# VTOL fixed-wing reconnaissance drone

**Who needs it and why**
- Search, forestry and fire teams work from clearings with no runway. Their hovering drones come home too soon. They need a battery-electric aeroplane that rises and lands upright, cruises on its wing and sends back pictures.
- We are a young company, and pilot users are waiting for the first aircraft.

**Flight and camera**
- 60 minutes aloft at about 18 m/s, with take-off and landing included.
- 0.1 kg of camera payload: day zoom, thermal and laser range, all looking the same way and stabilised.
- View from level to straight down, and 130 degrees either side of ahead.
- Take-off and landing in a 5 m/s side wind.
- No damage from a 3 g landing.

**Size and handling**
- Take-off mass 8 kg at most; span 2.7 m at most.
- Packed for a car, no piece longer than 1.3 m.
- One person readies it in 15 minutes with one hand tool.
- Battery changed in 3 minutes without tools.

**Environment and interfaces**
- 0 to 40 °C, in sun or a light shower.
- Works with our 2.4 GHz ground station; the aerial has the standard SMA thread.
- An arming switch on the aircraft and a stop command by radio, each able to cut all drives.

**Volume and money**
- 60 aircraft a year.
- First five with users four months after the go-ahead.
- Tooling: €15,000 at most.
- Parts and labour: €8,000 an aircraft.

The designer's answer:

## Rising from a clearing, then flying for an hour

1. **Work at 7.2 kg.** I aim at 6 kg, but the parts add up to about 7.2 kg with cables and paint. Flight loads therefore use 71 N. A 3 g landing adds about 135 N to the weight (2 × 6.9 kg × 9.81, before cables and paint).

2. **Four fixed lift rotors and one pusher.** Tilting the front rotors would save the pusher drive, about 0.23 kg. Each would then need a pivot and actuator that hold 32 N, and a jam in transition could lose the aircraft. I accept 0.63 kg of lift drives that idle in cruise.

3. **Wing and battery.** The wing has about 0.48 m² and a NACA 4412 section. At 18 m/s it needs a lift coefficient of 0.74, against about 1.2 at the stall.
   - Cruise: 71 N × 18 m/s / (glide ratio 10 × efficiency 0.6) = 213 W; with some 13 W for radio, autopilot and cameras, about 10 A.
   - Hover: about 650 W of ideal rotor power at 55% efficiency, or 53 A.
   - The pack holds 18 Ah. Less a fifth in reserve and two minutes of hover, 12.6 Ah remain: 75 minutes.

4. **Rotors round the balance point.** They stand at x 141 and 741, 352 mm off the centre line. Their middle is x 441; the estimated centre of gravity is x 434. The front discs end 58 mm ahead of the wing. The rear discs reach 3 mm over the trailing edge and pass above it.

5. **Direct-drive lift motors.** Hover asks 17.7 N and about 0.33 N m of each. The motor gives 32 N, with 0.40 N m rated and 0.59 peak. Two 624 bearings carry the thrust. Diagonal rotors turn the same way and the two pairs turn opposite ways, so the pairs' torques cancel.

6. **V-tail on the fuselage.** A tail on the booms would need them to run some 300 mm past the rear rotors, and would load their take-apart couplings. The ventral fin is the third foot and leaves the pusher's blades 42 mm above the floor. In cruise the pusher needs about 0.3 N m, against 0.5 rated.

## Getting rotor loads into the fuselage

7. **A carbon torque box inside a nylon skin.** One rear rotor at full thrust twists the wing with 32 N × 0.317 m = 10 N m. An 18 mm spar, a torque tube over it and an aluminium root rib take this to the joiner and rear pin. At an estimated 880 N m/rad the wing twists 0.7 degrees.

8. **The joiner carries bending.** In a 3 g pull-up each wing lifts 106 N, about 414 mm outside its root: 44 N m. The 15.9 × 13 mm tube has 218 mm³ of section modulus, so it sees about 200 MPa. Carbon epoxy with lengthwise fibres bears about 1,000 in compression; the tube must be ordered with that lay-up.

9. **Nylon bonded to the spar at the boom alone.** Over 261 mm, 30 K of sun makes it grow 0.86 mm along carbon that hardly grows. It has 1 mm free at the root, which 35 K uses up. Sun on top of 40 °C air can exceed that, so the hottest skin has to be worked out and the gap widened to suit.

10. **Aluminium booms, arms and cups.** The 7075 boom is nearly solid under the spar's notch. The 20 × 18 mm arms and the cups also lead heat from controllers and motors into the rotors' wash. A code pin lets each arm into its own station only.

11. **Sprung leg arch.** The two legs take 73% of a 3 g landing, about 78 N each. At the screw holes, 116 mm inboard of the foot, that gives about 120 MPa in 4 mm 7075-T6, and roughly twice that at the holes' edges; it yields near 500.

## Shells without moulds

12. **Sintered PA12.** Glass laminate would be lighter, but moulds for fuselage, wings, tail and control surfaces would strain the €15,000 and the four months. Sintering needs none and builds ribs and seats in. Skins are 0.8 to 1.4 mm. Wing panels are under 380 mm long, to suit common powder beds.

## Steering and looking

13. **Four equal servos.** At 27 m/s an aileron needs about 0.085 N m at its hinge (0.2 × 446 Pa × 0.0186 m² × 0.051 m). The smaller ruddervators need less. The servos are rated at 0.3 N m, and their arms are shorter than the horns.

14. **Three-axis gimbal under the belly.** Even 0.2 kg hung 10 mm off balance needs only 0.02 N m. Roll and tilt motors are rated at 0.03 N m, pan at 0.04. A 683 bearing supports the camera opposite its tilt motor. The two cameras and the rangefinder screw to one aluminium frame, so they share an aim.

## Power, cables and rain

15. **One board, separate branches.** Each of the five motor controllers has a 40 A fuse and a 14 AWG pair. Wing and tail servos have separate regulators, so one fault leaves the other pair alive. Wing leads run behind the spar; motor leads run inside the booms. The five throttle signals pass a gate on this board, because a stop that went through the autopilot would fail if that hung. The arming switch and an output of the radio's own each shut the gate directly. The switch latches, as a momentary button couldn't keep the signals cut; a radio stop holds until the switch is reset.

16. **Rain is led away.** A gutter under the top hatch drains through the sides. The power board is varnished, and the lift controllers are potted.

## Making
- Shells, hatches and control surfaces: sintered; joiner and hinge bores reamed.
- Trays: laser-cut plywood, cheap and quick to change.
- Root ribs, horns, gimbal plate and sensor frame: laser-cut aluminium; gimbal arm and yoke also bent.
- Leg arch: cut flat, then rolled.
- Booms, collars, firewall cup, adapter and spinner: turned.
- Motor cups and camera lid: milled; arms: sawn tube; controller seats: sawn bar, milled flat.
- Power board: four-layer FR4, varnished once populated.
- Bought: carbon tubes, motors, controllers, propellers, servos, battery, autopilot, radio, sensors, plugs and fasteners.

## Assembly
1. Fit inserts and sockets; bond nose, rear and tail to the centre section.
2. Screw on the legs, then the gimbal, built and balanced on its panel.
3. Fit avionics, power board and pusher motor.
4. Bond spar, torque tube and root rib in a jig; build the wings round them.
5. Fit tail panels, joiner and wings, then the arms.
6. Strap in the battery, close the hatches and fit the propellers last.

**Service:** four screws and one plug free the gimbal. One screw frees an arm with its motor and controller.

## Check against the brief
- **60 minutes:** to be tested; estimate 75.
- **0.1 kg payload, stabilised:** torque suffices by calculation; steadiness to be tested.
- **View:** missed at the legs. The gimbal turns 150 degrees each way and 90 down, but a leg crosses the level view near 57 degrees off the nose on each side. Before delivery to users, the legs must fold out of the view in flight and lock down again for landing. Their hinges, drives and locks add mass, and must still take the 3 g landing. The model doesn't have folding legs yet; its own are fixed.
- **Side wind:** to be tested. On a low battery I estimate 0.9 N m of yaw torque against 0.5 needed.
- **3 g landing:** the fixed legs hold a level landing by calculation; touching down on one leg, and folding legs, still to be calculated, and tested with nylon seats and fin.
- **8 kg:** to be weighed with folding legs; estimate 7.2 kg with fixed ones, above my own 6 kg aim.
- **Span:** met, 2.4 m against 2.7.
- **Packed length:** met; the longest piece is the 1,152 mm fuselage, and 1,300 is allowed.
- **15 minutes, one tool:** with the propellers left on, one 2 mm key fits the seven screws undone for transport, and thumb screws hold the wings; time to be tested.
- **Battery change:** snap catches, straps and one plug need no tool; time to be tested.
- **Heat, cold and showers:** to be tested, with the battery's capacity at 0 °C; the aircraft is not sealed, and any unit that gets wet needs a cover.
- **2.4 GHz link:** SMA thread met, 1/4-36 UNS; link with the ground station to be tested.
- **Arming and stop:** to be tested before the first flight. Switch and radio each cut the five throttle signals without the autopilot, and keep them cut; that the ground station can set the radio's stop output, and that the controllers then stop, has to be tested.
- **60 a year, €8,000, €15,000 and four months:** not costed or scheduled; that takes quotes, sintering capacity and a plan that includes the folding legs. Mould-free shells, plywood trays and bought drives serve them.

Three weak spots remain. Losing one lift rotor in hover probably loses the aircraft. It could strike someone, so it must hover only above a circle that the crew keeps empty; the radius has to be worked out before the first flight, from height, wind and how far the other three rotors can drive it until they are stopped, and may rule out small clearings. The control surfaces have no mass balance, so the flutter speed has to be worked out before careful flight tests, and balance weights added if it is too low. A broken lead to the arming switch, or a gate that fails shut, stops all five drives, even in flight; the lead needs a second path, and the gate's possible faults a full analysis, before anyone flies it. A gate that fails open defeats both stops, so before each flight the crew, standing clear, must command idle once with the switch out and once after a radio stop: no rotor may turn.

design.py (build123d, millimetres) builds the pieces and their assembly, and ends with product, the parts list, where each made piece names the folder of its shop programs. Its other words: bodies: what moves as one, the first standing still; joins: how the copies of a body hold; joints: a tree, each at 0 in the pose drawn; stops: copies that meet at the end of a range; loops: pins that close a linkage; cables: drawn only; order: each copy with the way it comes from, and how far; show: about six seconds of the product at work; yearly: how many are made in a year; spec: the ratings, loads, sizes and flows of such a product; drives: what moves each axis; tools: tool points with their payload; balances: it walks, flies, swims or balances. Part 1 of 4:

FILE: design.py
"""HORUS VTOL reconnaissance drone: four lift rotors on two booms, a pusher behind a V-tail, and a three-axis camera gimbal.
x runs aft from the nose, y to starboard, z up from the floor."""

import math
from bisect import bisect
from functools import cache
from itertools import accumulate

from build123d import *


HULL = [  # x, half width, belly, back, fullness above and below, height of the widest line
    (0, 3, 180, 186, 2, 2, 183),
    (10, 12, 173, 196, 2, 2, 184),
    (30, 25, 164, 212, 2.1, 2.1, 186),
    (60, 39, 154, 227, 2.2, 2.4, 189),
    (110, 53, 142, 243, 2.4, 2.8, 193),
    (160, 61, 134, 253, 2.6, 3, 195),
    (220, 66, 130, 260, 2.9, 3, 196),
    (290, 67, 129, 262, 3.3, 3, 197),
    (450, 67, 129, 263, 3.6, 3, 197),
    (590, 64, 131, 263, 3.6, 3, 199),
    (700, 57, 141, 261, 3.5, 3, 203),
    (835, 46, 158, 257, 3.3, 3, 209),
    (950, 37, 174, 253, 3, 3, 215),
    (1020, 31, 184, 250, 2.9, 2.9, 218),
    (1078, 26, 192, 246, 2.8, 2.8, 220),
]
TAIL_END = HULL[-1][0]
NOSE_Z = HULL[0][6]
WALL, RIM = 1.4, 3.2  # skin; depth of hatch rims and spigots
REAR_WALL = 1.2  # skin of the two closed sections behind the wing
SEAMS = (264, 604, 835)  # between nose, centre, rear and tail section
LAP, BOND = 10, 0.15  # length of a section's spigot, and the bond line round it
FIT = 0.3  # play of what slides or is bonded into a sintered seat
FRAME, FRAME_DEPTH = 2.4, 6
REAR_FRAME_X = 715
SILL_Z, CANOPY_X, CANOPY_R = 211, (36, 290), (6, 24)  # the front hatch
HATCH_X, HATCH_W, HATCH_R, HATCH_Z = (325, 585), 96, 14, 240  # the top hatch
HATCH_GAP, LEDGE = 0.3, 5
GUTTER_W, GUTTER_FLOOR, GUTTER_WALL = 3.6, 4.5, 1.2  # it runs all round under the top hatch's edge; the hatch rests on its inner wall
DRAIN_D, DRAIN_AT, DRAIN_FALL, DRAIN_L = 3, (46.5, 250.5), 12, 18  # from the gutter's four low corners out through the sides: y and z of the inner end
HATCH_RIB, HATCH_RIB_T, HATCH_RIB_PITCH = [(345, 261.4), (345, 258), (405, 246), (505, 246), (565, 258), (565, 261.4)], 1.2, 48  # two ribs hold it down against the suction in flight
TONGUE_W, TONGUE_Z, TONGUE_DROP = 24, 258.4, 2.5  # the tongues that hook both hatches under the deck between them; the top hatch's passes under the gutter
HATCH_SCREW_X, HATCH_SHELF_Z, HATCH_SEAT = 573, 254, 4  # one sunk screw holds the top hatch, which keeps magnets from the compass
NOTCH, NOTCH_DEPTH, NOTCH_X = (14, 6), 2.2, (70, 560)  # for a fingernail, to starboard of each hatch
CATCH_AT, CATCH_YAW, CATCH_LEAN = (102, 49.7, 202), 13, 10
CATCH = (20, 30, 2.4)  # wide, high, thick
CATCH_KEY, CATCH_KEY_AT, CATCH_FREE, CATCH_KNEE = (12, 4, 2), -11, -8, 9  # up from its middle: the bonded key, where it springs, where its back turns upright
NIB_W, NIB = 10, [(0, -2.5), (0, -0.6), (2.4, 0.8), (2.8, 0.8), (4.5, -0.4), (4.5, -2.5)]  # on the hatch, up and out from that knee: 30 degrees on, 35 off
CATCH_WINDOW, CATCH_RELIEF = (NIB_W + 1.6, 3.6), 2  # it ends on the nib's upper ramp; the gap behind and beside the catch
GPS_X, GPS_D, GPS_Z, GPS_H = 632, 46, 257, 9
AERIAL_X, AERIAL_Z, AERIAL_TOP = 789, 256, 363
SMA_D, SMA_PITCH, SMA_FLATS = 6.35, 0.7, 8  # 1/4-36 UNS and the hexagon of the SMA standard
PITOT_D, PITOT_X = 4, (-9, 30)
STATIC_X, STATIC_PORT = 680, (3, 1, 10)  # a flush static port on each side, behind the wing: outside, bore, length
TEE, TEE_Z = (5, 7), 255  # joins their hoses above them, so that rain runs out: body, reach of each stub
INLET_X, OUTLET_X, VENT, VENT_PITCH = 76, 770, (26, 5), 9  # cooling slots in the belly
SWITCH_AT, SWITCH_D, SWITCH_WALL = (322, 65.5, 200), 8, 4  # arming switch, to starboard

# ---- Equipment
BATTERY, BATTERY_X, BATTERY_R = (158, 88, 66), 189, 10  # 24 cells 21700, with fuse and protection board at one end
BATTERY_TRAY_X, BATTERY_TRAY_W, BATTERY_TRAY_Z, TRAY_T = (82, 148, 262), (36, 92), 157, 3
STOP_T, STOP_Y, STOP_Z, STOP_GAP = 3, 33, 178, 1  # webs ahead of and behind the battery
BEARER_X, PEG_Y, PEG_D = (128, 232), 18, 4
STRAP_X, STRAP_W, STRAP_T = (166, 208), 20, 1.2
ARCH_X, MAIN_Z, MAIN_PLUG, MAIN_PLUG_L = 300, 238, (37, 14), 20  # frame under the deck, with the QS8 battery socket
MAIN_HOLES, MAIN_PITCH = 47, 18  # between its screws, and between its leads
TRAY_X, TRAY_W, TRAY_Z = (345, 562), 78, 146  # the avionics tray
BOARD, BOARD_X, BOARD_HOLES, STANDOFF = (84, 76, 1.6), 385, (68, 64), 8  # the power board
BATTERY_PAD_X, BRANCH_PAD_X, BRANCH_PITCH = -35, (25, 31), 10  # its wire pads: the battery's pair, and plus and minus of five fused branches
PAD_HOLES = (4.8, 3)  # for 8 and 14 AWG
RAIL_PLUGS = {"5V": (38, -20), "12V": (38, -6), "tail": (38, 6), "wing": (38, 20), "gimbal": (-21, 32), "throttle": (12, 15), "switch": (0, 24)}  # its keyed sockets: each voltage has a housing of its own, and so have the throttle signals and the arming switch
TRAY_SCREWS = [(555, y) for y in (32, -32)]
AUTOPILOT, AUTOPILOT_X, PAD_T = (56, 40, 16), 462, 3
RADIO, RADIO_AT = (46, 26, 12), (525, -15)
COOLER, COOLER_X, SINK_H, SINK_FINS, FAN_H = 25, 534, 10, 8, 7  # heat sink and fan on the radio, which keep it 16 K above the air in the bay
CONTROLLER, CONTROLLER_AT = (48, 24, 10), (526, 14)  # of the pusher
AIRSPEED, AIRSPEED_X = (16, 20, 8), 92
BOARD_POSTS = [(BOARD_X + i * BOARD_HOLES[0] / 2, j * BOARD_HOLES[1] / 2) for i in (-1, 1) for j in (1, -1)]
BOARD_Z = TRAY_Z + TRAY_T + STANDOFF

# ---- Wing: NACA 4412
HALF_SPAN, ROOT_Y = 1200, 90
WING_LE, WING_Z = 364, 226
ROOT_CHORD, WING_TAPER, WING_RISE = 226, 0.043, 0.0034  # chord lost and height gained for each mm of span
TIP_Y, TIP_RAKE, TIP_SWEEP, TIP_LIFT = 1080, 95, 8, 5  # where the tip begins; how far its edges run aft, and its point rises
CAMBER, THICKNESS, TRAILING_EDGE = 0.04, 0.12, 1
SKIN, THIN_SKIN, RIB, END_RIB = 0.9, 0.8, 1.3, 2.4  # the thin skin is that of outer panels, tail and control surfaces
NOSE_FILL = 1.6  # the outer panel's straight leading edge is solid so deep
PANEL, PANEL_LAP = 370, 8  # three bonded panels a wing
SOCKET, SOCKET_WALL = 16, 1.5  # the thicker mouth of a panel, to behind its first rib
PANEL_Y = [ROOT_Y + k * PANEL for k in range(4)]
RIB_Y = (160, 230, 300, 404, 473, 560, 640, 722, 786, 843, 916, 990, 1086, 1140)
SPAR_X, SPAR_Z, SPAR_D, SPAR_BORE, SPAR_END = 424, 236, 18, 16, 1000
STRINGER = (438, 245)  # x and z of its lower edge, under the middle panel's crown
# The wing's torque box is spar, torque tube and root rib. It is bonded to the nylon at the boom alone, and hands the boom's torque to joiner and rear pin: 880 N m a radian with the skin
TORQUE_TUBE, TORQUE_END, TORQUE_SEAT = (20, SPAR_D + 0.1), 338, 20  # bonded over the spar from the root rib to the boom; its bonded length in the nylon
ROOT_RIB, ROOT_RIB_R, ROOT_RIB_T = [(-10.2, -10.2), (107, -9.5), (107, 2.4), (64, 8), (30, 10.2), (-10.2, 10.2)], (10, 5), 5  # x and z from the spar; radii of its ends
ROOT_GAP = 1  # the nylon grows and shrinks round the rib, so far clear of it and of the fuselage
MOUTH_Y = ROOT_Y + ROOT_RIB_T + ROOT_GAP
JOINER_D, JOINER_BORE, JOINER_L = 15.9, 13, 560
JOINER_STOP, ROOT_PLAY = (19, 3), 0.1  # a ring on the joiner, shut in by the right wing; play of joiner and rear pin in the fuselage's reamed bores
ROOT_BOSS, ROOT_FLARE = 34, (1.4, 5)  # length of those bores; width and depth of the funnel that leads the rear pin in
PIN_X, PIN_Z, PIN_D, PIN_L = 524, 233, 8, 216  # the rear pin
PIN_FLOAT, PIN_SLOT = 0.6, PIN_D + 0.05  # rear pins go into slots, so that their distance from the spar needn't be exact; the width of the root rib's
DUCT_X, DUCT = 460, (40, 10)  # cable way through the ribs
WING_PLUG, WING_PLUG_X, WING_PLUG_Z, PLUG_L = (36, 10), 468, 235, 10
PLUG_NOSE, PLUG_LEAD, PLUG_GRIP, PLUG_LEDGE = 5, 0.8, 0.04, 1  # a plug's nose, its lead-in, its contacts' grip, and the shoulder behind a bonded half
FLOAT, SOCKET_EARS, EAR_SCREW = 0.5, 48, (4, 6, 3, 7, 7, 3)  # the wing's socket floats so far each way on two shoulder screws
SOCKET_DEPTH = PLUG_L + 0.2
LOCK_X, LOCK_Z, LOCK_SEAT, LOCK_BOSS = 506, 233, 75, 10  # a captive thumb screw draws each root rib onto the fuselage; y of its shoulder
LOCK_THREAD, LOCK_WAIST, LOCK_HEAD = (4, 6), 3, ((8, 33), (13, 8))  # its thread, which is screwed right through an insert; the shank behind it; stem and knob
LOCK_ROOM = LOCK_THREAD[1] + 0.5  # the thread draws back into this when the wing is off
AILERON_Y, AILERON_X, AILERON_Z, AILERON_THROW = (700, 1064), 505, 234, 20
AILERON_ROD_END, ROD_GUIDE = 1192, 45  # the hinge rod goes in through a guide in the tip, and its end lies open underneath

# ---- V-tail: NACA 0011, in its own frame with y along the panel from the thrust line
THRUST_Z, DIHEDRAL = 220, 34
TAIL_ROOT, TAIL_TIP, TAIL_ROUND = 60, 396, 322  # along the panel; where the tip's rounding begins
TAIL_LE, TAIL_TE, TAIL_SWEEP, TAIL_RAKE, TAIL_THICKNESS = 893, 1069, 0.15, 58, 0.11
RUDDER_Y, RUDDER_X, RUDDER_THROW = (72, 332), 1025, 25
TAIL_RODS, ROD_START = ((940, 8, 262), (1004, 6, 128)), 16  # x, diameter, outer end
RUDDER_ROD = (60.5, 340.5)  # goes in from the root, where the fuselage shuts it in
TAIL_RIB_Y = (124, 216, 266, 308, 350)
TAIL_TAB_Y, TAIL_TAB_Z, TAIL_TAB_T = 52, -11, 2.5  # the tab under the root, and its screw
TAIL_PLUG, TAIL_PLUG_X, TAIL_PLUG_ROOM = (10, 5), 976, 1  # the plug hangs on the servo's lead, clear of the panel
TAIL_PEG = (925, 4, 4, 8)  # x, z, diameter, length: above the chord, it keeps a panel off the wrong side

# ---- Control surfaces. The servo's frame has its origin on the output, at the case's face
HINGE_D, HINGE_SEAT, FLAP_GAP, FLAP_END_GAP = 3, 9, 0.6, 1
KNUCKLE_D, KNUCKLE_W, KNUCKLE_SWING = 7, 4, 26  # the third bearing, in the middle of each hinge
HINGE_BUSH, HINGE_REAMED = (4.5, HINGE_D + 0.04, 3), HINGE_D + 0.03  # three bushes in each panel; the bores in a surface's end ribs
FLAP_RIBS, GLUE_PORT = (5, 8, KNUCKLE_W + 5, 2, 5), 2.5  # the rod is bonded in the second rib alone, through a port underneath
SERVO, SERVO_AXIS, SERVO_LUGS = (30, 30, 10), 7.5, (-26.5, 11.5)
SERVO_AHEAD, SERVO_ARM, LINK_Y = 36, 14, 3.5  # ahead of the hinge; arm's length; plane of arm and horn
AILERON_SERVO, RUDDER_SERVO = (AILERON_X - SERVO_AHEAD, 760, AILERON_Z), (RUDDER_X - SERVO_AHEAD, 186, 0)
COVER_X, COVER_Y, COVER_SEAT = (-33, 20), (-33, 20), -4
BLISTER = [(-31, 2, 3.5), (-23, 8.5, 12), (-13, 12, 17.5), (0, 13, 19.5), (21, 12, 19.5)]  # x, half width, depth
HORN_EYE, HORN_TAB, HORN_T = (12, -20), (9, 23), 3  # from the hinge; the servo's arm is as thick
BALL_D, BALL_SEAT, BALL_L = 4.8, 3, 5  # M2 ball links: the ball, its middle above its seat, its length
LINK_EYE, LINK_SHANK, STUD_L = (7.6, 2.8), (4, 15, 9), 30  # their eye; their shank and its thread; the threaded rod between them
BALL_Y = LINK_Y + HORN_T / 2 + BALL_SEAT
PUSHROD_L = math.hypot(SERVO_AHEAD + HORN_EYE[0], HORN_EYE[1] + SERVO_ARM)

# ---- Ventral fin: z, leading edge, thickness
FIN = [(0, 930, 8), (4, 920, 10), (20, 908, 12), (45, 898, 13), (90, 882, 14), (130, 867, 16), (160, 852, 19), (195, 826, 24)]
FIN_TE, FOOT_H = 1011, 4
FIN_ROD_X, FIN_ROD_D, FIN_ROD_Z = 952, 6, (1.5, 188)
FIN_FRAME_X, FIN_FLOOR, FIN_DRAIN = 905, 14, 4  # this frame and the tail spar's have deep floors, which take the fin's side load on the ground; a drain hole in each

# ---- Booms and rotors
BOOM_Y, BOOM_Z, BOOM_D = 352, 227, 20
ARM_BORE = 18
ROTOR_X = (141, 741)
PYLON_X, PYLON_D = (362, 596), (24.4, 23)  # it narrows aft
PYLON_SET_BACK = (1, 1.5)  # the nylon ends short of the boom, so that each collar seats on metal alone
BOOM_NOSE, BOOM_CONE, BOOM_NOTCH = (22, 80), 6, SPAR_D + 0.2  # the boom is thicker to behind the spar, which lies in its notch
BOOM_BORE, BOOM_SEAT, BOOM_WAIST = 16.75, (17, 36), (11, 50, 76)  # as drilled; reamed at each end; the narrow way under the spar, from and to
BOOM_L = PYLON_X[1] - PYLON_X[0]
PYLON_WINDOW, PYLON_WINDOW_Z = (22, 7.5), 2  # inboard, for the leads; the nylon round it is narrower, and keeps them off the metal
COLLAR_D, COLLAR_L, COLLAR_EDGE = 24, 12, 1
COLLAR_PLUG, COLLAR_SEAT, COLLAR_LEAD = 34, 22, 0.8  # spigots into boom and arm, and their lead-in
COLLAR_PLUG_D, COLLAR_SEAT_D = BOOM_SEAT[0] - 0.05, ARM_BORE - FIT  # sliding in the boom; bonded in the arm
COLLAR_BORE, COLLAR_SCREW, COLLAR_HOLLOW = 8, 18, (15, 32)  # cable way; the locking screw's place; the hollow at the arm's end, which stows the leads' slack
DOWEL, DOWEL_HOLE, CLOSE_M3 = (2, 4), 2.05, 3.1  # the dowels and the close screw holes that keep a rotor upright, all in one line underneath
CODE_ANGLES, CODE_AT, CODE_TIP = (90, 45), 3, 9.9  # a dowel in one of four holes fits an arm to its own station: front and rear, inboard of the locking screw
CODE_SLOT, CODE_FLOOR, CODE_Z = (3, 4.5), 2.5, (0, -6.5)  # its slots in the boom's ends
ARM_PLUG, ARM_KEY, ARM_SLOT = (15.6, 8), (13, 6.5, 7), 8.2  # the connector across the collar's end, with two 3.5 mm contacts; its keyed nose; its slot
PLUG_SCREW, PLUG_SCREW_SEAT, PLUG_THREAD = (2, 8, 4.5, 1.3), 8.1, 5  # a countersunk screw holds the connector: thread, length, head, key; the head's face from the axis; its hole
ARM_SOCKET, SOCKET_FLAT, SOCKET_SCREW_AT = (16.2, 14), 7.6, 10  # its mate floats in the boom on a shoulder screw
SOCKET_SCREW, SOCKET_SCREW_HOLE = (3, 4, 2, 3.8, 5, 2), 3.6
CUP_D, CUP_Z, CUP_H, CUP_ROUND = 53, 215, 27, 3  # the cups are aluminium, and lead the motors' heat into the rotors' wash
CUP_WALL, CUP_SKIRT, CUP_FLOOR, CUP_FLOOR_T = 1, 1.8, 7, 3  # above and below the floor; the floor's top
CUP_VENT, CUP_VENT_R, CUP_EYE = 16, 16, 12  # three holes for air and rain under the motor's windows, and one under its shaft
CUP_PAD, CUP_NECK = (27.5, 23), 28  # the flat that the spigot stands on, and its width; the arm's end stays clear of it
CUP_SPIGOT, CUP_SPIGOT_D, CUP_LEAD, CUP_SCREWS = 20, ARM_BORE - 0.2, 0.6, (33.5, 42.5)  # its lead-in; its two tapped holes, from the motor's axis
LEAD_WAY, LEAD_WAY_UP = 12, 1.5  # the spigot's bore lies high, which leaves metal for the threads
SEAL_X, SEAL_LEADS = (26.5, 31.5), (4.6, 33)  # sealant shuts that bore, and holds the three leads down under the bell: their radius and angle apart
CLEAR_M3, ARM_DRAIN = 3.4, 2
AWG8, AWG14, AWG16 = 6.5, 3, 2.4  # leads, over their silicone
LIFT_ESC, ESC_SEAT = (34, 13, 5), 5  # the controller, and the height of the metal seat between it and the arm's wall
CAPACITOR, CAPACITOR_UP = (10, 16), 3  # on the controller's supply end, above the arm's axis
LIFT_PROP_D, LIFT_PITCH, LIFT_HUB = 330, 140, (20, 5)
PUSHER_D, PUSHER_PITCH, PUSHER_HUB = 356, 203, (22, 10)

# ---- Outrunners: M3 on a 25 mm circle below; lift rotors on two M3, 12 mm apart, round a 4 mm pilot
BELL_D, STATOR_D, MOTOR_BASE, MOTOR_PCD, SHAFT_D = 46.4, 40, 5, 25, 4
BASE_WINDOW, COIL_Z = (16.5, 14), MOTOR_BASE + 1.2  # radius and size of the windows that the leads pass; the coils' underside
LIFT_MOTOR_H, PUSHER_MOTOR_H = 27, 32
LIFT_HOLES, PUSHER_HOLES = 12, 15
MOTOR_BEARING = (13, 5)  # 624
MOUNT_D, MOUNT_L, MOUNT_T, MOUNT_SCREW, MOUNT_SEAT = 42, 14, 3, 9.5, 26  # the pusher's firewall cup; its radial screws
MOUNT_VENT, MOUNT_EDGE = 9, 0.5  # hole for air; chamfer
GROMMET, GROMMET_T, GROMMET_SINK = (9, 6, 4), 1.5, 9.5  # flange, groove, bore: one for each phase lead, sunk flush under the motor; the fourth hole is a vent
ADAPTER_D, ADAPTER_L, ADAPTER_EDGE = 22, 14.5, 0.4  # spacer between motor and propeller
ADAPTER_PILOT = (SHAFT_D + 0.03, 5)  # on the motor's shaft
SPIGOT_D, SPIGOT_L, SPIGOT_LEAD = 6, 12, 0.5  # centres propeller and spinner
SPINNER_L, SPINNER_BASE, SPINNER_TIP, SPINNER_R = 8, 4, 3, 12  # length, straight part, radius of the flat point, radius of the dome
SPINNER_PILOT, SPINNER_SEAT, SPINNER_SINK = (6.1, 2.5), 2, 5.8  # on the spigot; under and round its screws' heads

LEG_X, LEG_TOP, LEG_T = 239, 128, 4
LEG_W, FOOT_W = 28, 16
LEG_FLAT, LEG_KNEE, LEG_SHIN, LEG_BOW = 52, (32, 45), 5, (260, 21)  # half the flat top; inside radius and angle of knee and bow, the straight between
LEG_SCREWS = [(x, y) for x in (-9, 9) for y in (30, -30)]
LEG_SADDLE, LEG_WINDOW, LEG_HOLE = (40, 36), (40, 11), 5.5  # round the screws the top is so wide, so far out, that no section is less than a leg's
LEG_SCREW, LEG_RUBBER = (5, 6, 4, 8, 9, 4), (12, 5, 2.4)  # the shoulders squeeze the rubber washers to 2, on which the arch is free to bow
PLINTH, PLINTH_Z = (34, 76), LEG_TOP - LEG_T + LEG_SCREW[1]

# ---- Gimbal
PAN_X, TILT_X, GIMBAL_Z = 312, 303, 68
BELLY_PANEL, BELLY_SCREWS, BELLY_PAD = (82, 70, 8), (72, 28), (8, 128.6, 131)  # the flush panel that the gimbal comes off with; its screws; their pads
ISOLATOR_PITCH, ISOLATOR_Z, ISOLATOR = 45, 134, (12, 9)  # hollow damper balls: under the gimbal's 0.27 kg they sag 0.55 and ring at 21 Hz
ISOLATOR_NECK, ISOLATOR_FLANGE, ISOLATOR_BOSS = 6, (9, 1.5), 14
GIMBAL_PLATE, GIMBAL_PLATE_T, BUSH_D = 56, 2, 8
GIMBAL_BOARD, GIMBAL_HOLES, GIMBAL_PLUG, GIMBAL_PLUG_X = 38, 30.5, (16, 6, 6), 14  # its controller, and its one plug
PAN_STOP, ROLL_STOP, TILT_STOPS = 155, 50, (-95, 35)  # the stops, 5 degrees past the working ranges
PAN_PEG, ROLL_PIN, ROLL_PIN_R, ROLL_EAR, TILT_LUG, TILT_LUG_R = 7, (3, 18, 2.97), 17.5, 8, (5, 5.5), 19.5
PAN_MOTOR, AXIS_MOTOR, MOTOR_BORE, GIMBAL_PCD = (32, 18), (28, 13), 6, 18  # diameter, height
LINK_T, LINK_R, LINK_W, LINK_SLOT = 3, 3, 12, 3  # arm and yoke: sheet, bend radius, width, cable slot
ARM_KNEE, ARM_SLOPE = 25, 56
YOKE_BACK, YOKE_HALF, YOKE_EYE = 34, 36, 14  # inside faces, from the tilt axis and from the middle; the pivot's eye
ARM_SLOTS, YOKE_SLOTS = (7, 21), (24, 8)  # how far the cable slots run from the motors' axes
CAMERA, CAMERA_R, CAMERA_WALL = (51, 66, 44), 8, 2  # long, wide, high
DAY_LENS, HEAT_LENS, RANGER = (16, 1, 24), (-12, -4, 17), (0, -1, 4, 18)  # y, z, size
LID_SCREWS = [(x, z) for x in (-20.5, 20.5) for z in (-17, 17)]
LID_T, LID_EDGE, LID_HOLE = 3, 1, 2.4
LID_SPIGOT, LID_CORNER = (CAMERA[0] - 2 * CAMERA_WALL - 0.4, CAMERA[2] - 2 * CAMERA_WALL - 0.4, 1.5), 11
PIVOT_BEARING, PIVOT_SEAT, PIVOT_SCREW = (3, 7, 3), 7.2, (2.98, 6, 2, 3.8, 5, 2)  # 683, bonded in the yoke's eye, and the shoulder screw that runs in it
SENSOR_FRAME, SENSOR_FRAME_X, SENSOR_FRAME_T = [(28.5, -18), (28.5, 19), (-3, 19), (-20.5, 7), (-20.5, -18)], -16, 4  # y and z; it stands on the lid
FRAME_SCREWS = [(SENSOR_FRAME_X + SENSOR_FRAME_T / 2, z) for z in (-14.5, 14.5)]
DAY_CORE, HEAT_CORE, RANGER_CORE = (24, 24, 19, 29), (14, 14, 7, 19), (6, 21, 3, 26)  # behind the frame: wide, high, long, and the screws' distance
DAY_BARREL, HEAT_BARREL, BARREL_L, CORE_EAR = 20, 13, 11, (6, 2)  # the lenses are the cores' pilots in the frame's reamed bores
VIDEO_BOARD, VIDEO_Y, DAY_BACK = (44, 24, 4), 5, [(0, -8), (0, 8)]  # plugged and screwed onto the day camera's back
PLATE_Z = ISOLATOR_Z + ISOLATOR[1]
PAN_Z = PLATE_Z - PAN_MOTOR[1]
ROLL_X = TILT_X + YOKE_BACK + LINK_T + AXIS_MOTOR[1]
ARM_DROP = PAN_Z - GIMBAL_Z

UP, DOWN = (Align.CENTER, Align.CENTER, Align.MIN), (Align.CENTER, Align.CENTER, Align.MAX)
AFT = (Align.MIN, Align.CENTER, Align.CENTER)
CUT = Mode.SUBTRACT
SIDES = (1, -1)  # starboard, port


# ======== Sculpted bodies ========
def section(x, half, z0, z1, above, below, mid):
    """The fuselage's outline across x: two superellipses that meet at the widest line."""
    edges = []
    for high, power in ((z1 - mid, above), (z0 - mid, below)):
        turns = [k * math.pi / 400 for k in range(401)]
        rise = [abs(math.sin(t)) ** (2 / power) if 0 < k < 400 else 0 for k, t in enumerate(turns)]
        fine = [Vector(x, half * math.copysign(abs(math.cos(t)) ** (2 / power), math.cos(t)), mid + high * r) for t, r in zip(turns, rise)]
        run = [0, *accumulate((b - a).length for a, b in zip(fine, fine[1:]))]
        spots = [(bisect(run, s := run[-1] * k / 12) - 1, s) for k in range(1, 12)]
        points = [fine[0], *(fine[i] + (fine[i + 1] - fine[i]) * ((s - run[i]) / (run[i + 1] - run[i])) for i, s in spots), fine[-1]]
        ways = [Vector(0, 0, way * high).normalized() * (run[-1] / 12) for way in (1, -1)]
        edges.append(Edge.make_spline(points, ways, parameters=list(range(13)), scale=False))
    return Wire(edges)


def between(rows, x):
    """The row at x, on smooth curves that pass through the given rows and never overshoot them."""
    rates = [[(v - u) / (b[0] - a[0]) for u, v in zip(a, b)] for a, b in zip(rows, rows[1:])]
    slopes = [rates[0], *([2 * p * q / (p + q) if p * q > 0 else 0 for p, q in zip(a, b)] for a, b in zip(rates, rates[1:])), rates[-1]]
    k = min(max(bisect([r[0] for r in rows], x) - 1, 0), len(rows) - 2)
    h = rows[k + 1][0] - rows[k][0]
    t = (x - rows[k][0]) / h
    return [(1 + 2 * t) * (1 - t) ** 2 * a + t * (1 - t) ** 2 * h * p + t * t * (3 - 2 * t) * b + t * t * (t - 1) * h * q for a, b, p, q in zip(rows[k], rows[k + 1], slopes[k], slopes[k + 1])]


def hull_row(x, inset=0.0):
    """The fuselage's row at x, so far under its skin."""
    row, ahead, behind = between(HULL, x), between(HULL, x - 0.5), between(HULL, x + 0.5)
    half, z0, z1 = (row[i] + way * inset * math.hypot(1, behind[i] - ahead[i]) for i, way in ((1, -1), (2, 1), (3, -1)))
    return (x, half, z0, z1, *row[4:])


def crowded(count):
    """Shares from 0 to 1 that stand closer at both ends, which keeps a loft fair there."""
    return [(k / count + math.sin(math.pi * k / count / 2) ** 2) / 2 for k in range(count + 1)]


@cache
def hull(x0, x1, inset=0.0):
    """The fuselage from x0 to x1 as a solid; its sections stand closer toward the nose."""
    a, b = math.sqrt(x0 + 6), math.sqrt(x1 + 6)
    shares = crowded(max(round((b - a) / 0.6), 2))
    return Solid.make_loft([section(*hull_row((a + (b - a) * share) ** 2 - 6, inset)) for share in shares])


def straight_hull(x, ahead, behind, inset):
    """The section at x, drawn out straight: a spigot that passes the mouth of a widening part."""
    return Solid.extrude(Face(section(x + ahead, *hull_row(x, inset)[1:])), (behind - ahead, 0, 0))


def foil_point(shape, share, side, inset=0.0):
    """x and z on a NACA four-digit section, at a share of its chord, above (1) or below (-1), so far under the skin."""
    le, chord, z, camber, thickness = shape

    def at(root):
        s = root * root
        mean = camber * (1 - ((s - 0.4) / (0.4 if s < 0.4 else 0.6)) ** 2)
        half = 5 * thickness * (0.2969 * abs(root) - 0.126 * s - 0.3516 * s**2 + 0.2843 * s**3 - 0.1036 * s**4)
        return le + s * chord, z + chord * mean + math.copysign(chord * half + s * TRAILING_EDGE / 2, root)

    root = side * math.sqrt(share)
    (x, z0), (xa, za), (xb, zb) = at(root), at(root - 1e-4), at(root + 1e-4)
    step = math.hypot(xb - xa, zb - za)
    return x + inset * (zb - za) / step, z0 - inset * (xb - xa) / step


def foil(y, shape, inset=0.0, last=1.0):
    """A closed aerofoil across y; last cuts it off at that share of the chord."""
    sides = [[Vector(x, y, z) for x, z in (foil_point(shape, last * (k / 10) ** 2, side, inset) for k in range(11))] for side in (1, -1)]
    nose = (sides[0][1] - sides[1][1]) / 2
    curves = [Edge.make_spline(p, [nose * side, (p[-1] * 3 - p[-2] * 4 + p[-3]) / 2], parameters=list(range(11)), scale=False) for p, side in zip(sides, (1, -1))]
    return Wire([*curves, Edge.make_line(sides[0][-1], sides[1][-1])])


def flap_nose(shape, hinge):
    """Half the section's thickness at the hinge."""
    share = (hinge - shape[0]) / shape[1]
    return (foil_point(shape, share, 1)[1] - foil_point(shape, share, -1)[1]) / 2


def flap_foil(y, shape, hinge, inset=0.0, last=1.0):
    """A control surface's section: the aerofoil behind the hinge, with a round nose."""
    first = (hinge - shape[0]) / shape[1]
    sides = [[foil_point(shape, first + (last - first) * k / 4, side) for k in range(5)] for side in (1, -1)]
    top, low = ([Vector(x, y, z - side * inset * 1.02) for x, z in points] for side, points in zip((1, -1), sides))
    nose = (top[0] + low[0]) / 2 - Vector((top[0].Z - low[0].Z) / 2, 0, 0)
    curve = lambda points: Edge.make_spline(points, parameters=list(range(5)))
    return Wire([curve(top), Edge.make_line(top[-1], low[-1]), curve(low[::-1]), Edge.make_three_point_arc(low[0], nose, top[0])])


def wing_shape(y):
    """Leading edge, chord, height, camber and thickness of the wing at y."""
    t = max(y - TIP_Y, 0) / (HALF_SPAN + 0.5 - TIP_Y)
    rake = 1 - math.sqrt(1 - t * t)
    le, te = WING_LE + TIP_RAKE * rake, WING_LE + ROOT_CHORD - WING_TAPER * (y - ROOT_Y) + TIP_SWEEP * t**3
    return le, te - le, WING_Z + WING_RISE * (y - ROOT_Y) + TIP_LIFT * t**3, CAMBER * (1 - 0.5 * rake), THICKNESS * (1 - 0.6 * rake)


def tail_shape(y):
    t = max(y - TAIL_ROUND, 0) / (TAIL_TIP + 0.5 - TAIL_ROUND)
    rake = 1 - math.sqrt(1 - t * t)
    le = TAIL_LE + TAIL_SWEEP * (y - TAIL_ROOT) + TAIL_RAKE * rake
    return le, TAIL_TE - le, 0, 0, TAIL_THICKNESS * (1 - 0.55 * rake)


@cache
def panel(shape, y0, y1, inset=0.0, last=1.0):
    """A length of wing or tail as a solid: straight where it only tapers, through close sections round the tip."""
    start, end = (TIP_Y, HALF_SPAN) if shape is wing_shape else (TAIL_ROUND, TAIL_TIP)
    stations = [y0, y1]
    if y1 > start:
        count, turn = round((start - y0) / 22), math.asin((y1 - start) / (end + 0.5 - start))
        stations = [y0 + (start - y0) * share for share in crowded(count)] + [start + (end + 0.5 - start) * math.sin(turn * k / 9) for k in range(1, 10)]
    return Solid.make_loft([foil(y, shape(y), inset, last) for y in stations])


@cache
def flap(shape, hinge, y0, y1, inset=0.0, last=1.0):
    return Solid.make_loft([flap_foil(y, shape(y), hinge, inset, last) for y in (y0, y1)])


@cache
def root_fairing(shape, y0, y1, ahead, behind, swell, sink, inset=0.0, last=1.0):
    """The stub that carries a wing or tail panel: its section grows from the joint at y1 toward the fuselage."""
    wires = []
    for k in range(6):
        y, grow = y1 - inset * 2 + (y0 - y1 + inset * 2) * k / 5, (k / 5) ** 2
        le, chord, z, camber, thickness = shape(y)
        wires.append(foil(y, (le - ahead * grow, chord + (ahead + behind) * grow, z - sink * grow, camber, thickness * (1 + swell * grow)), inset, last))
    return Solid.make_loft(wires)


@cache
def fin_body(z0, z1, inset=0.0, last=1.0):
    count = max(round((z1 - z0) / 14), 2)
    rows = [between(FIN, z0 + (z1 - z0) * k / count) for k in range(count + 1)]
    return Solid.make_loft([Rot(90, 0, 0) * foil(z, (le, FIN_TE - le, 0, 0, thick / (FIN_TE - le)), inset, last) for z, le, thick in rows])


def blade(radius, rows, pitch, hand):
    """A propeller blade along x through rows of (share of the radius, chord, thickness), twisted to its pitch."""
    wires = []
    for share, chord, thick in (between(rows, rows[0][0] + (1 - rows[0][0]) * math.sin(k * math.pi / 22)) for k in range(12)):
        r = share * radius
        twist = math.degrees(math.atan(pitch / (2 * math.pi * r))) * min((share - rows[0][0]) / 0.2, 1) ** 1.5
        wires.append(Pos(r, 0, 0) * Rot(hand * twist, 0, 0) * Rot(0, 0, -90 * hand) * foil(0, (-0.42 * chord, chord, -0.02 * chord, 0.03, thick / chord)))
    return Solid.make_loft(wires)


WING_ROOT = (wing_shape, 50, ROOT_Y, 14, 6, 0.5, 7)  # the fairings: from, to, growth ahead and behind, swell, sink
TAIL_STUB = (tail_shape, 14, TAIL_ROOT, 22, 0, 0.7, 0)
TAIL_PLACE = {side: Pos(0, 0, THRUST_Z) * Rot(side * DIHEDRAL, 0, 0) for side in (1, -1)}
LIFT_BLADE = [(0.04, 14, 4.5), (0.14, 19, 4), (0.32, 30, 3), (0.6, 25, 2), (0.85, 17, 1.3), (1, 6, 0.6)]
PUSHER_BLADE = [(0.04, 14, 7), (0.14, 16, 6), (0.36, 30, 4), (0.6, 27, 2.6), (0.85, 17, 1.5), (1, 6, 0.6)]


def across(y):
    """The plane across the span at y: it sketches x and z, and faces to port."""
    return Plane.XZ.offset(-y)


def frame(x, depth=FRAME_DEPTH):
    """A ring frame at x, oversize outside: the skin trims it."""
    blank = Wire.make_rect(300, 300, Plane((x - FRAME / 2, 0, THRUST_Z), z_dir=(1, 0, 0)))
    return Solid.extrude(Face(blank, [section(x - FRAME / 2, *hull_row(x, depth)[1:])]), (FRAME, 0, 0))


def canopy_zone(grow):
    """All that lies within the front hatch's outline, seen from the side."""
    with BuildPart() as zone:
        with BuildSketch(Plane.XZ) as outline:
            with Locations((CANOPY_X[0] - grow, SILL_Z - grow)):
                Rectangle(CANOPY_X[1] - CANOPY_X[0] + 2 * grow, 100, align=Align.MIN)
            for end, radius in zip((0, -1), CANOPY_R):
                fillet(outline.vertices().group_by(Axis.Y)[0].sort_by(Axis.X)[end], radius + grow)
        extrude(amount=100, both=True)
    return zone.part


def hatch_zone(grow):
    """The same for the top hatch, seen from above."""
    with BuildPart() as zone:
        with BuildSketch(Plane.XY.offset(HATCH_Z)):
            with Locations((sum(HATCH_X) / 2, 0)):
                RectangleRounded(HATCH_X[1] - HATCH_X[0] + 2 * grow, HATCH_W + 2 * grow, HATCH_R + grow)
        extrude(amount=50)
    return zone.part


def belly_zone(grow):
    """The same for the gimbal's panel, seen from below."""
    long, wide, radius = BELLY_PANEL
    with BuildPart() as zone:
        with BuildSketch(Plane.XY.offset(TRAY_Z)), Locations((PAN_X, 0)):
            RectangleRounded(long + 2 * grow, wide + 2 * grow, radius + grow)
        extrude(amount=-30)
    return zone.part


def static_plane(side):
    """The skin at a static port, on the widest line, facing outward."""
    row, ahead, behind = (hull_row(STATIC_X + step) for step in (0, -0.5, 0.5))
    return Plane((STATIC_X, side * row[1], row[6]), z_dir=(ahead[1] - behind[1], side, 0))


def catch_plane(side):
    """The face that a hatch catch lies on: it sketches along and up, and faces outward."""
    yaw, lean = math.radians(CATCH_YAW), math.radians(CATCH_LEAN)
    out = (-math.sin(yaw) * math.cos(lean), side * math.cos(yaw) * math.cos(lean), math.sin(lean))
    return Plane((CATCH_AT[0], side * CATCH_AT[1], CATCH_AT[2]), x_dir=(-side * math.cos(yaw), -math.sin(yaw), 0), z_dir=out)


CATCH_UPRIGHT = Location((0, CATCH_KNEE, 0), (CATCH_LEAN, 0, 0))


def battery_stops(way):
    """Two webs, ahead (-1) or behind (1), that take the battery's weight in a hard stop; the skin trims them."""
    with BuildPart() as stops:
        with Locations((BATTERY_X + way * (BATTERY[0] / 2 + STOP_GAP + STOP_T / 2), 0, STOP_Z)), GridLocations(0, 2 * STOP_Y + 50, 1, 2):
            Box(STOP_T, 50, 60, align=DOWN)
    return stops.part


def nail_notch(plane, x, edge):
    """A dent across a hatch's edge, deeper than the hatch is thick."""
    with BuildPart() as notch:
        with BuildSketch(plane), Locations((x, edge)):
            RectangleRounded(*NOTCH, 2)
        extrude(amount=40, both=True)
        add(hull(x - NOTCH[0], x + NOTCH[0], NOTCH_DEPTH), mode=CUT)
    return notch.part


def funnel(mouth, wide, high, radius):
    """The lead-in of a slot or hole whose mouth lies on that plane."""
    flare, depth = ROOT_FLARE
    with BuildPart() as lead_in:
        for z, grow in ((0, flare), (-depth, 0)):
            with BuildSketch(mouth.offset(z)):
                RectangleRounded(wide + 2 * grow, high + 2 * grow, radius + grow)
        loft()
    return lead_in.part


def drilled_blind(d, depth, point=0.3):
    """A hole that rises from z = 0 and ends in the drill's point."""
    with BuildPart() as hole:
        Cylinder(d / 2, depth, align=UP)
        with Locations((0, 0, depth)):
            Cone(d / 2, 0, point * d, align=UP)
    return hole.part


def mirrored(right):
    with BuildPart() as left:
        mirror(right, about=Plane.XZ)
    return left.part


# ======== Fuselage ========
def make_nose_section():
    end = SEAMS[0]
    with BuildPart() as fittings:
        for x in BEARER_X:  # frames whose floors bear the battery tray
            add(frame(x, FRAME_DEPTH - 1))
            with Locations((x, 0, BATTERY_TRAY_Z)):
                Box(FRAME, 140, 40, align=DOWN)
                Box(10, 70, 3, align=DOWN)
                with GridLocations(0, 2 * PEG_Y, 1, 2):
                    Cylinder(PEG_D / 2 - 0.25, TRAY_T - 0.5, align=UP)
            with BuildSketch(Plane.YZ.offset(x)):
                with Locations((0, BATTERY_TRAY_Z - 10)), GridLocations(16, 0, 2, 1):
                    Circle(4)  # ways for the cooling air
            extrude(amount=FRAME, both=True, mode=CUT)
        with Locations((sum(BEARER_X) / 2, 0, BATTERY_TRAY_Z)):  # keel between them, notched for the straps
            Box(BEARER_X[1] - BEARER_X[0], FRAME, 40, align=DOWN)
            Box(BEARER_X[1] - BEARER_X[0], 10, 5, align=DOWN)
        with Locations(*[(x, 0, BATTERY_TRAY_Z) for x in STRAP_X]):
            Box(STRAP_W + 2, 12, STRAP_T + 1, align=DOWN, mode=CUT)
        with Locations((LEG_X, 0, LEG_TOP)):
            Box(LEG_W, PLINTH[1], 7, align=UP)
        with Locations((LEG_X, 0, PLINTH_Z)), Locations(*LEG_SCREWS):
            Cylinder(5.5, LEG_SCREW[3] + 3, align=UP)
        add(battery_stops(-1))
    with BuildPart() as room:
        add(hull(14, end + 1, WALL))
        add(canopy_zone(LEDGE) - hull(12, end + 2, RIM), mode=CUT)
        add(fittings.part - canopy_zone(1), mode=CUT)
        with Locations(*map(catch_plane, SIDES)):
            Box(CATCH[0] + 8, CATCH[1] + 2, 8, mode=CUT)  # leaves a thick wall behind each catch
    with BuildPart() as nose:
        add(hull(0, end))
        with BuildSketch(Plane.XY.offset(PLINTH_Z)):
            with Locations((LEG_X, 0)):
                RectangleRounded(*PLINTH, 6)  # plinth for the legs
        extrude(amount=8)
        with Locations(*map(catch_plane, SIDES)):
            with Locations((0, -10)):
                Box(CATCH[0] - 1, 9, 3, align=DOWN)
        add(room.part, mode=CUT)
        add(canopy_zone(0) - hull(12, end + 2, WALL + 0.1), mode=CUT)
        add(canopy_zone(-LEDGE), mode=CUT)
        with Locations(*map(catch_plane, SIDES)):
            Box(CATCH[0] + 0.4, CATCH[1] + 0.4, 5, align=UP, mode=CUT)
            with Locations((0, CATCH_FREE + 12, -CATCH_RELIEF)):
                Box(CATCH[0] + 2 * CATCH_RELIEF, 24, 5, align=UP, mode=CUT)  # above its key the catch is free to spring
            with Locations((0, CATCH_KEY_AT)):
                Box(CATCH_KEY[0] + FIT, CATCH_KEY[1] + FIT, 2 * (CATCH_KEY[2] + FIT), mode=CUT)
        add(nail_notch(across(60), NOTCH_X[0], SILL_Z - 0.5), mode=CUT)
        with Locations((0, 0, NOSE_Z)):
            Cylinder((PITOT_D + FIT) / 2, 40, rotation=(0, 90, 0), mode=CUT)
        with Locations(*[(LEG_X + x, y, PLINTH_Z) for x, y in LEG_SCREWS]):
            Cylinder(2.5, LEG_SCREW[3] + 1.5, align=UP, mode=CUT)  # for M4 inserts
        with BuildSketch(Plane.XY.offset(135)):
            with Locations((INLET_X, 0)), GridLocations(0, VENT_PITCH, 1, 3):
                SlotOverall(*VENT)
        extrude(amount=30, mode=CUT)
    return nose.part

def make_centre_section():
    start, end = SEAMS[:2]
    stubs, hollows = ([s, s.mirror(Plane.XZ)] for s in (root_fairing(*WING_ROOT), root_fairing(*WING_ROOT, WALL, 0.86)))
    roots = [Plane((0, side * ROOT_Y, 0), x_dir=(1, 0, 0), z_dir=(0, side, 0)) for side in SIDES]
    on_roots = lambda x, z: [root.shift_origin((x, root.origin.Y, z)) for root in roots]
    fall = math.radians(DRAIN_FALL)
    drains = [Plane((x, side * DRAIN_AT[0], DRAIN_AT[1]), z_dir=(0, side * math.cos(fall), -math.sin(fall))) for x in (HATCH_X[0] + HATCH_R + 4, HATCH_X[1] - HATCH_R - 4) for side in SIDES]
    pocket = (SOCKET_EARS + EAR_SCREW[4] + 2 * FLOAT + FIT, WING_PLUG[1] + 2 * FLOAT + FIT)
    with BuildPart() as fittings:
        add([frame(SPAR_X), frame(PIN_X)])
        with BuildSketch(Plane.YZ.offset(ARCH_X)):
            with Locations((0, MAIN_Z + 20)):
                Rectangle(160, 60)
        extrude(amount=FRAME)
        with Locations((ARCH_X, 0, MAIN_Z)):
            Box(9, MAIN_HOLES + 8, MAIN_PLUG[1] + 4, align=AFT)
        with Locations(*on_roots(SPAR_X, SPAR_Z)):
            Cylinder(JOINER_D / 2 + 3, ROOT_BOSS, align=DOWN)
        with Locations(*on_roots(PIN_X, PIN_Z)):
            Cylinder(PIN_D / 2 + 2.5, ROOT_BOSS, align=DOWN)
        with Locations(*on_roots(LOCK_X, LOCK_Z)):
            Cylinder(LOCK_BOSS / 2, ROOT_Y - LOCK_SEAT, align=DOWN)
        with Locations(*drains):
            Cylinder(DRAIN_D / 2 + GUTTER_WALL, DRAIN_L, align=UP)
        with Locations(*on_roots(WING_PLUG_X, WING_PLUG_Z)):
            Box(pocket[0] + 2.4, pocket[1] + 2.4, SOCKET_DEPTH + 1.5, align=DOWN)
            with GridLocations(SOCKET_EARS, 0, 2, 1):
                Cylinder(4.2, SOCKET_DEPTH + EAR_SCREW[3] + 2.5, align=DOWN)
        with Locations(*[(x, y, TRAY_Z) for x, y in BOARD_POSTS + TRAY_SCREWS]):
            Cylinder(4.2, 20, align=DOWN)
        with Locations((PAN_X, 0, BELLY_PAD[2] + 6.5)), GridLocations(*BELLY_SCREWS, 2, 2):
            Cylinder(5.5, 10, align=DOWN)
        with Locations(Plane(SWITCH_AT, z_dir=(0, 1, 0))):
            Cylinder(8, 2 * SWITCH_WALL)
        add(battery_stops(1))
    with BuildPart() as room:
        add(hull(start + FRAME, end + 1, WALL))
        add(hollows)
        add(hull(start - LAP - 1, start + FRAME + 1, RIM))
        add((canopy_zone(LEDGE) + hatch_zone(LEDGE) + belly_zone(RIM)) - hull(start - 2, end + 2, RIM), mode=CUT)
        add(hatch_zone(GUTTER_WALL) - hull(start - 2, end + 2, GUTTER_FLOOR + GUTTER_WALL), mode=CUT)
        add(fittings.part, mode=CUT)
    with BuildPart() as centre:
        add(hull(start, end))
        add(stubs)
        add(hull(start - LAP, start + 1, WALL + BOND) & Solid.make_box(40, 200, 100, Plane((start - 20, -100, SILL_Z - LEDGE - 102))))
        add(room.part, mode=CUT)
        add((canopy_zone(0) + hatch_zone(0) + belly_zone(0)) - hull(start - 2, end + 2, WALL + 0.1), mode=CUT)
        add([canopy_zone(-LEDGE), hatch_zone(-LEDGE)], mode=CUT)
        add(hatch_zone(0) - hatch_zone(-GUTTER_W) - hull(start - 2, end + 2, GUTTER_FLOOR), mode=CUT)
        with Locations(*drains):
            Cylinder(DRAIN_D / 2, DRAIN_L, align=UP, mode=CUT)
        add(nail_notch(Plane.XY.offset(HATCH_Z + 30), NOTCH_X[1], HATCH_W / 2 + 0.5), mode=CUT)
        with Locations((HATCH_SCREW_X - 5, 0, HATCH_SHELF_Z)):  # shelf for the top hatch's screw
            Box(20, 12, 6.5, align=(Align.MIN, Align.CENTER, Align.MAX))
            with Locations((17, 0, 0)):
                Box(3, 12, 6.5, align=(Align.MIN, Align.CENTER, Align.MIN))
        with Locations((HATCH_SCREW_X, 0, HATCH_SHELF_Z)):
            Cylinder(2, 5, align=DOWN, mode=CUT)  # for an M3 insert
        with BuildSketch(Plane.XZ):
            with Locations((SPAR_X, SPAR_Z)):
                Circle((JOINER_D + ROOT_PLAY) / 2)
            with Locations((PIN_X, PIN_Z)):
                Circle((PIN_D + ROOT_PLAY) / 2)
            with Locations((WING_PLUG_X, WING_PLUG_Z)):
                RectangleRounded(*WING_PLUG, 1.5)
        extrude(amount=ROOT_Y + 1, both=True, mode=CUT)
        with Locations(*on_roots(LOCK_X, LOCK_Z)):
            CounterBoreHole(LOCK_THREAD[0] / 2 + 0.25, LOCK_BOSS / 2 - 2, LOCK_ROOM, ROOT_Y - LOCK_SEAT + 1)
            Cylinder(2.5, LOCK_ROOM + LOCK_THREAD[1] + 1, align=DOWN, mode=CUT)  # for an M4 insert
        with Locations(on_roots(SPAR_X, SPAR_Z)[0]):
            Cylinder(JOINER_STOP[0] / 2 + FIT, JOINER_STOP[1] + FIT, align=DOWN, mode=CUT)
        with Locations(*on_roots(WING_PLUG_X, WING_PLUG_Z)):
            Box(*pocket, SOCKET_DEPTH, align=DOWN, mode=CUT)
            with GridLocations(SOCKET_EARS, 0, 2, 1):
                Cylinder(2, SOCKET_DEPTH + EAR_SCREW[3] + 1, align=DOWN, mode=CUT)  # for M3 inserts
        with BuildSketch(Plane.YZ.offset(ARCH_X)):
            with Locations((0, MAIN_Z)):
                RectangleRounded(MAIN_PLUG[0] + 0.4, MAIN_PLUG[1] + 0.4, 1.5)
                with GridLocations(MAIN_HOLES, 0, 2, 1):
                    Circle(1.15)
        extrude(amount=10, mode=CUT)
        with Locations(*[(x, y, TRAY_Z) for x, y in BOARD_POSTS + TRAY_SCREWS]):
            Cylinder(2, 6, align=DOWN, mode=CUT)  # for M3 inserts
        with BuildSketch(Plane.XY.offset(PLATE_Z)), Locations((PAN_X, 0)):
            RectangleRounded(*[ISOLATOR_PITCH + ISOLATOR_BOSS + 2 * FIT] * 2, ISOLATOR_BOSS / 2 + FIT)  # the panel's four bosses centre it in here
        extrude(amount=-20, mode=CUT)
        with Locations((PAN_X, 0, BELLY_PAD[2])), GridLocations(*BELLY_SCREWS, 2, 2):
            Cylinder(BELLY_PAD[0] / 2 + FIT, 5, align=DOWN, mode=CUT)
            Cylinder(2, 5, align=UP, mode=CUT)  # for M3 inserts
        with Locations(Plane(SWITCH_AT, z_dir=(0, 1, 0))):
            Cylinder((SWITCH_D + FIT) / 2, 12, mode=CUT)
            Cylinder(5.8, 4, align=UP, mode=CUT)
    return centre.part


def make_rear_section():
    start, end = SEAMS[1:]
    with BuildPart() as fittings:
        add(frame(REAR_FRAME_X))
        with Locations((GPS_X, 0, GPS_Z - 2)):
            Cylinder(GPS_D / 2 + 1.8, 12, align=UP)
        with Locations((AERIAL_X, 0, AERIAL_Z - 6)):
            Cylinder(10, 13, align=UP)
        with Locations(*map(static_plane, SIDES)):
            Cylinder(3.5, STATIC_PORT[2])
    with BuildPart() as room:
        add(hull(start + FRAME, end - FRAME, REAR_WALL))
        add([straight_hull(start, -LAP - 1, FRAME + 1, RIM), hull(end - FRAME - 1, end + LAP + 1, RIM)])
        add(fittings.part, mode=CUT)
    with BuildPart() as rear:
        add(hull(start, end))
        add([straight_hull(start, -LAP, 1, WALL + BOND), hull(end - 1, end + LAP, REAR_WALL + BOND)])
        add(room.part, mode=CUT)
        with Locations((GPS_X, 0, GPS_Z)):
            Cylinder(GPS_D / 2 + 0.15, 12, align=UP, mode=CUT)
            Cylinder(5, 8, mode=CUT)
        with Locations(*map(static_plane, SIDES)):
            Cylinder(STATIC_PORT[0] / 2 + 0.1, STATIC_PORT[2] + 2, mode=CUT)
        with Locations((AERIAL_X, 0, AERIAL_Z + 5)):
            CounterBoreHole((SMA_D + FIT) / 2, 7, 5, 10)
        with BuildSketch(Plane.XY.offset(AERIAL_Z - 3)), Locations((AERIAL_X, 0)):
            RegularPolygon((SMA_FLATS + FIT) / 2, 6, major_radius=False)  # keeps the socket from turning
        extrude(amount=-4, mode=CUT)
        with BuildSketch(Plane.XY.offset(140)):
            with Locations((OUTLET_X, 0)), GridLocations(0, VENT_PITCH, 1, 5):
                SlotOverall(*VENT)
        extrude(amount=22, mode=CUT)
    return rear.part


def mount_screw_planes(radius):
    """Where the four radial screws of the firewall cup stand, facing outward."""
    ways = [Vector(0, math.cos(a), math.sin(a)) for a in (math.radians(45 + 90 * k) for k in range(4))]
    return [Plane(Vector(TAIL_END - MOUNT_SCREW, 0, THRUST_Z) + way * radius, z_dir=way) for way in ways]


def make_tail_section():
    start = SEAMS[2]
    with BuildPart() as fittings:
        add([frame(x, FRAME_DEPTH - 1) for x in (FIN_FRAME_X, *(rod[0] for rod in TAIL_RODS))])
        for x in (FIN_FRAME_X, TAIL_RODS[0][0]):
            with Locations((x, 0, hull_row(x)[2])):
                with Locations((0, 0, FIN_FLOOR)):
                    Box(FRAME, 100, 30, align=DOWN)
                with Locations((0, 0, FRAME_DEPTH - 1.5)):
                    Cylinder(FIN_DRAIN / 2, 2 * FRAME, rotation=(0, 90, 0), mode=CUT)
        for side in SIDES:
            with Locations(TAIL_PLACE[side]):
                for x, d, _ in TAIL_RODS:
                    with Locations((x, side * (TAIL_ROOT / 2 + 1), 0)):
                        Cylinder(d / 2 + 2, TAIL_ROOT + 8, rotation=(90, 0, 0))
                with Locations((TAIL_PLUG_X, side * TAIL_ROOT, 0)):
                    Box(TAIL_PLUG[0] + 3, 2 * PLUG_L + 3, TAIL_PLUG[1] + 3)
                with Locations((TAIL_RODS[0][0], side * TAIL_TAB_Y, -3)):
                    Cylinder(4.5, 12, align=DOWN)
        with Locations((FIN_ROD_X, 0, FIN_ROD_Z[1] + 2)):
            Cylinder(FIN_ROD_D / 2 + 2.5, 24, align=DOWN)
    with BuildPart() as room:
        add(hull(start - 1, TAIL_END - MOUNT_L - 2, REAR_WALL))
        hollow = root_fairing(*TAIL_STUB, WALL, 0.8)
        add([TAIL_PLACE[1] * hollow, TAIL_PLACE[-1] * hollow.mirror(Plane.XZ)])
        add(fittings.part, mode=CUT)
    with BuildPart() as tail:
        add(hull(start, TAIL_END))
        stub = root_fairing(*TAIL_STUB)
        add([TAIL_PLACE[1] * stub, TAIL_PLACE[-1] * stub.mirror(Plane.XZ)])
        with Locations(*[TAIL_PLACE[side] * Pos(TAIL_RODS[0][0], side * TAIL_TAB_Y, TAIL_TAB_Z) for side in SIDES]):
            Cylinder(5, 3, align=UP)
        add(room.part, mode=CUT)
        with Locations(Plane((TAIL_END, 0, THRUST_Z), z_dir=(1, 0, 0))):
            CounterBoreHole(MOUNT_D / 2 - MOUNT_T, (MOUNT_D + FIT) / 2, MOUNT_L, MOUNT_L + 4)
        with Locations(*mount_screw_planes(MOUNT_SEAT + 6)):
            CounterBoreHole(1.7, 3.1, 6, 13)
        for side in SIDES:
            with Locations(TAIL_PLACE[side]):
                with Locations((TAIL_PLUG_X, side * TAIL_ROOT, 0)):
                    Box(TAIL_PLUG[0] + FIT, 2 * PLUG_L, TAIL_PLUG[1] + FIT, mode=CUT)
                    Box(TAIL_PLUG[0] - 2 * PLUG_LEDGE, 2 * PLUG_L + 4, TAIL_PLUG[1] - PLUG_LEDGE, mode=CUT)
                with Locations((TAIL_PEG[0], side * TAIL_ROOT, TAIL_PEG[1])):
                    Cylinder(TAIL_PEG[2] / 2 + 0.5, 2 * TAIL_PEG[3] + 1, rotation=(90, 0, 0), mode=CUT)
                with Locations((TAIL_RODS[0][0], side * TAIL_TAB_Y, TAIL_TAB_Z)):
                    Cylinder(2, 5.2, align=UP, mode=CUT)  # for an M3 insert
            (spar_x, spar_d, _), (pin_x, pin_d, _) = TAIL_RODS
            with BuildSketch(Plane(TAIL_PLACE[side] * across(side * (ROD_START + TAIL_ROOT) / 2).location)):
                with Locations((spar_x, 0)):
                    Circle((spar_d + FIT) / 2)
                with Locations((pin_x, 0)):
                    SlotCenterToCenter(PIN_FLOAT, pin_d + FIT)
            extrude(amount=(TAIL_ROOT - ROD_START + 1) / 2, both=True, mode=CUT)
        with Locations((FIN_ROD_X, 0, FIN_ROD_Z[1])):
            Cylinder((FIN_ROD_D + FIT) / 2, 24, align=DOWN, mode=CUT)
    return tail.part


def make_ventral_fin():
    with BuildPart() as room:
        add(fin_body(FOOT_H - 1, FIN[-1][0] - 2, 1.1, 0.88))
        add(hull(800, TAIL_END, -2), mode=CUT)
        with Locations((FIN_ROD_X, 0, 0)):
            Cylinder(FIN_ROD_D / 2 + 1.2, 200, align=UP, mode=CUT)
            Box(1.2, 30, 200, align=UP, mode=CUT)
    with BuildPart() as fin:
        add(fin_body(FOOT_H, FIN[-1][0]))
        add(hull(800, TAIL_END, -0.1), mode=CUT)
        add(room.part, mode=CUT)
        with Locations((FIN_ROD_X, 0, 0)):
            Cylinder((FIN_ROD_D + FIT) / 2, 200, align=UP, mode=CUT)
    return fin.part


def make_fin_foot():
    with BuildPart() as foot:
        add(fin_body(0, FOOT_H))
        with Locations((FIN_ROD_X, 0, FOOT_H)):
            Hole((FIN_ROD_D + FIT) / 2, FOOT_H - FIN_ROD_Z[0])
    return foot.part


def hatch_tongue(edge, way, drop=0.0):
    """The tongue that reaches under the deck past a hatch's edge."""
    with BuildPart() as tongue:
        with BuildSketch(Plane.XZ):
            steps = [(-16, 2.6), (-16, -2 - drop), (2, -2 - drop), (3, -0.8 - drop), (3, -drop), (-LEDGE - 1.5, -drop), (-LEDGE - 1.5, 2.8)]
            Polygon(*[(edge + way * x, TONGUE_Z + z) for x, z in steps[::way]], align=None)
        extrude(amount=TONGUE_W / 2, both=True)
    return tongue.part


def make_front_hatch():
    with BuildPart() as hatch:
        add(hull(0, CANOPY_X[1] + 6))
        with Locations(*map(catch_plane, SIDES)), Locations((0, 0, -0.05)):
            Box(CATCH[0] + 2 * CATCH_RELIEF, CATCH[1] + 10, 5, align=UP, mode=CUT)
        for side in SIDES:
            with BuildSketch(Plane(catch_plane(side).location * CATCH_UPRIGHT * Plane.YZ.location)):
                Polygon(*NIB[::-1], align=None)
            extrude(amount=NIB_W / 2, both=True)
        add(canopy_zone(-HATCH_GAP), mode=Mode.INTERSECT)
        add(hull(14, CANOPY_X[1] + 8, WALL), mode=CUT)
        add(hatch_tongue(CANOPY_X[1], 1))
    return hatch.part


def make_top_hatch():
    with BuildPart() as hatch:
        add(hull(*SEAMS[:2]))
        add(hatch_zone(-HATCH_GAP), mode=Mode.INTERSECT)
        add(hull(SEAMS[0] - 2, SEAMS[1] + 2, WALL), mode=CUT)
        add(hatch_tongue(HATCH_X[0], -1, TONGUE_DROP))
        for side in SIDES:
            with BuildSketch(across(side * HATCH_RIB_PITCH / 2)):
                Polygon(*HATCH_RIB, align=None)
            extrude(amount=HATCH_RIB_T / 2, both=True)
        with Locations((HATCH_SCREW_X, 0, HATCH_SHELF_Z)):
            Cylinder(4.8, 8.4, align=UP)
            with Locations((0, 0, HATCH_SEAT + 6)):
                CounterBoreHole(1.7, 3.2, 6)
    return hatch.part


PAN_PEG_R = (LINK_W + PAN_PEG) / 2 / math.sin(math.radians(PAN_STOP))


def make_gimbal_panel():
    """A flush piece of the belly, with shelves for the damper balls and the peg that stops the pan arm."""
    pad, seat, top = BELLY_PAD
    with BuildPart() as plate:
        add(hull(*SEAMS[:2]))
        with Locations((PAN_X, 0, top)), GridLocations(*BELLY_SCREWS, 2, 2):
            Cylinder(pad / 2, top - seat, align=DOWN)
        add(belly_zone(-HATCH_GAP), mode=Mode.INTERSECT)
        with BuildPart(mode=CUT):
            add(hull(SEAMS[0] - 2, SEAMS[1] + 2, WALL))
            with Locations((PAN_X, 0, top)), GridLocations(*BELLY_SCREWS, 2, 2):
                Cylinder(pad / 2, top - seat, align=DOWN, mode=CUT)
            with Locations((PAN_X, 0, ISOLATOR_Z)), GridLocations(ISOLATOR_PITCH, ISOLATOR_PITCH, 2, 2):
                Cylinder(ISOLATOR_BOSS / 2, 10, align=DOWN, mode=CUT)
        with Locations((PAN_X - PAN_PEG_R, 0, top)):
            Cylinder(PAN_PEG / 2, top - PAN_Z + LINK_T + 2, align=DOWN)
        with Locations((PAN_X, 0, top)):
            Hole(PAN_MOTOR[0] / 2 + 2.5)
            with GridLocations(*BELLY_SCREWS, 2, 2):
                Hole(1.7)
        with Locations((PAN_X, 0, ISOLATOR_Z - GIMBAL_PLATE_T)), GridLocations(ISOLATOR_PITCH, ISOLATOR_PITCH, 2, 2):
            Cylinder(ISOLATOR_FLANGE[0] / 2 + 0.7, 10, align=DOWN, mode=CUT)
            Hole(ISOLATOR_NECK / 2)
    return plate.part
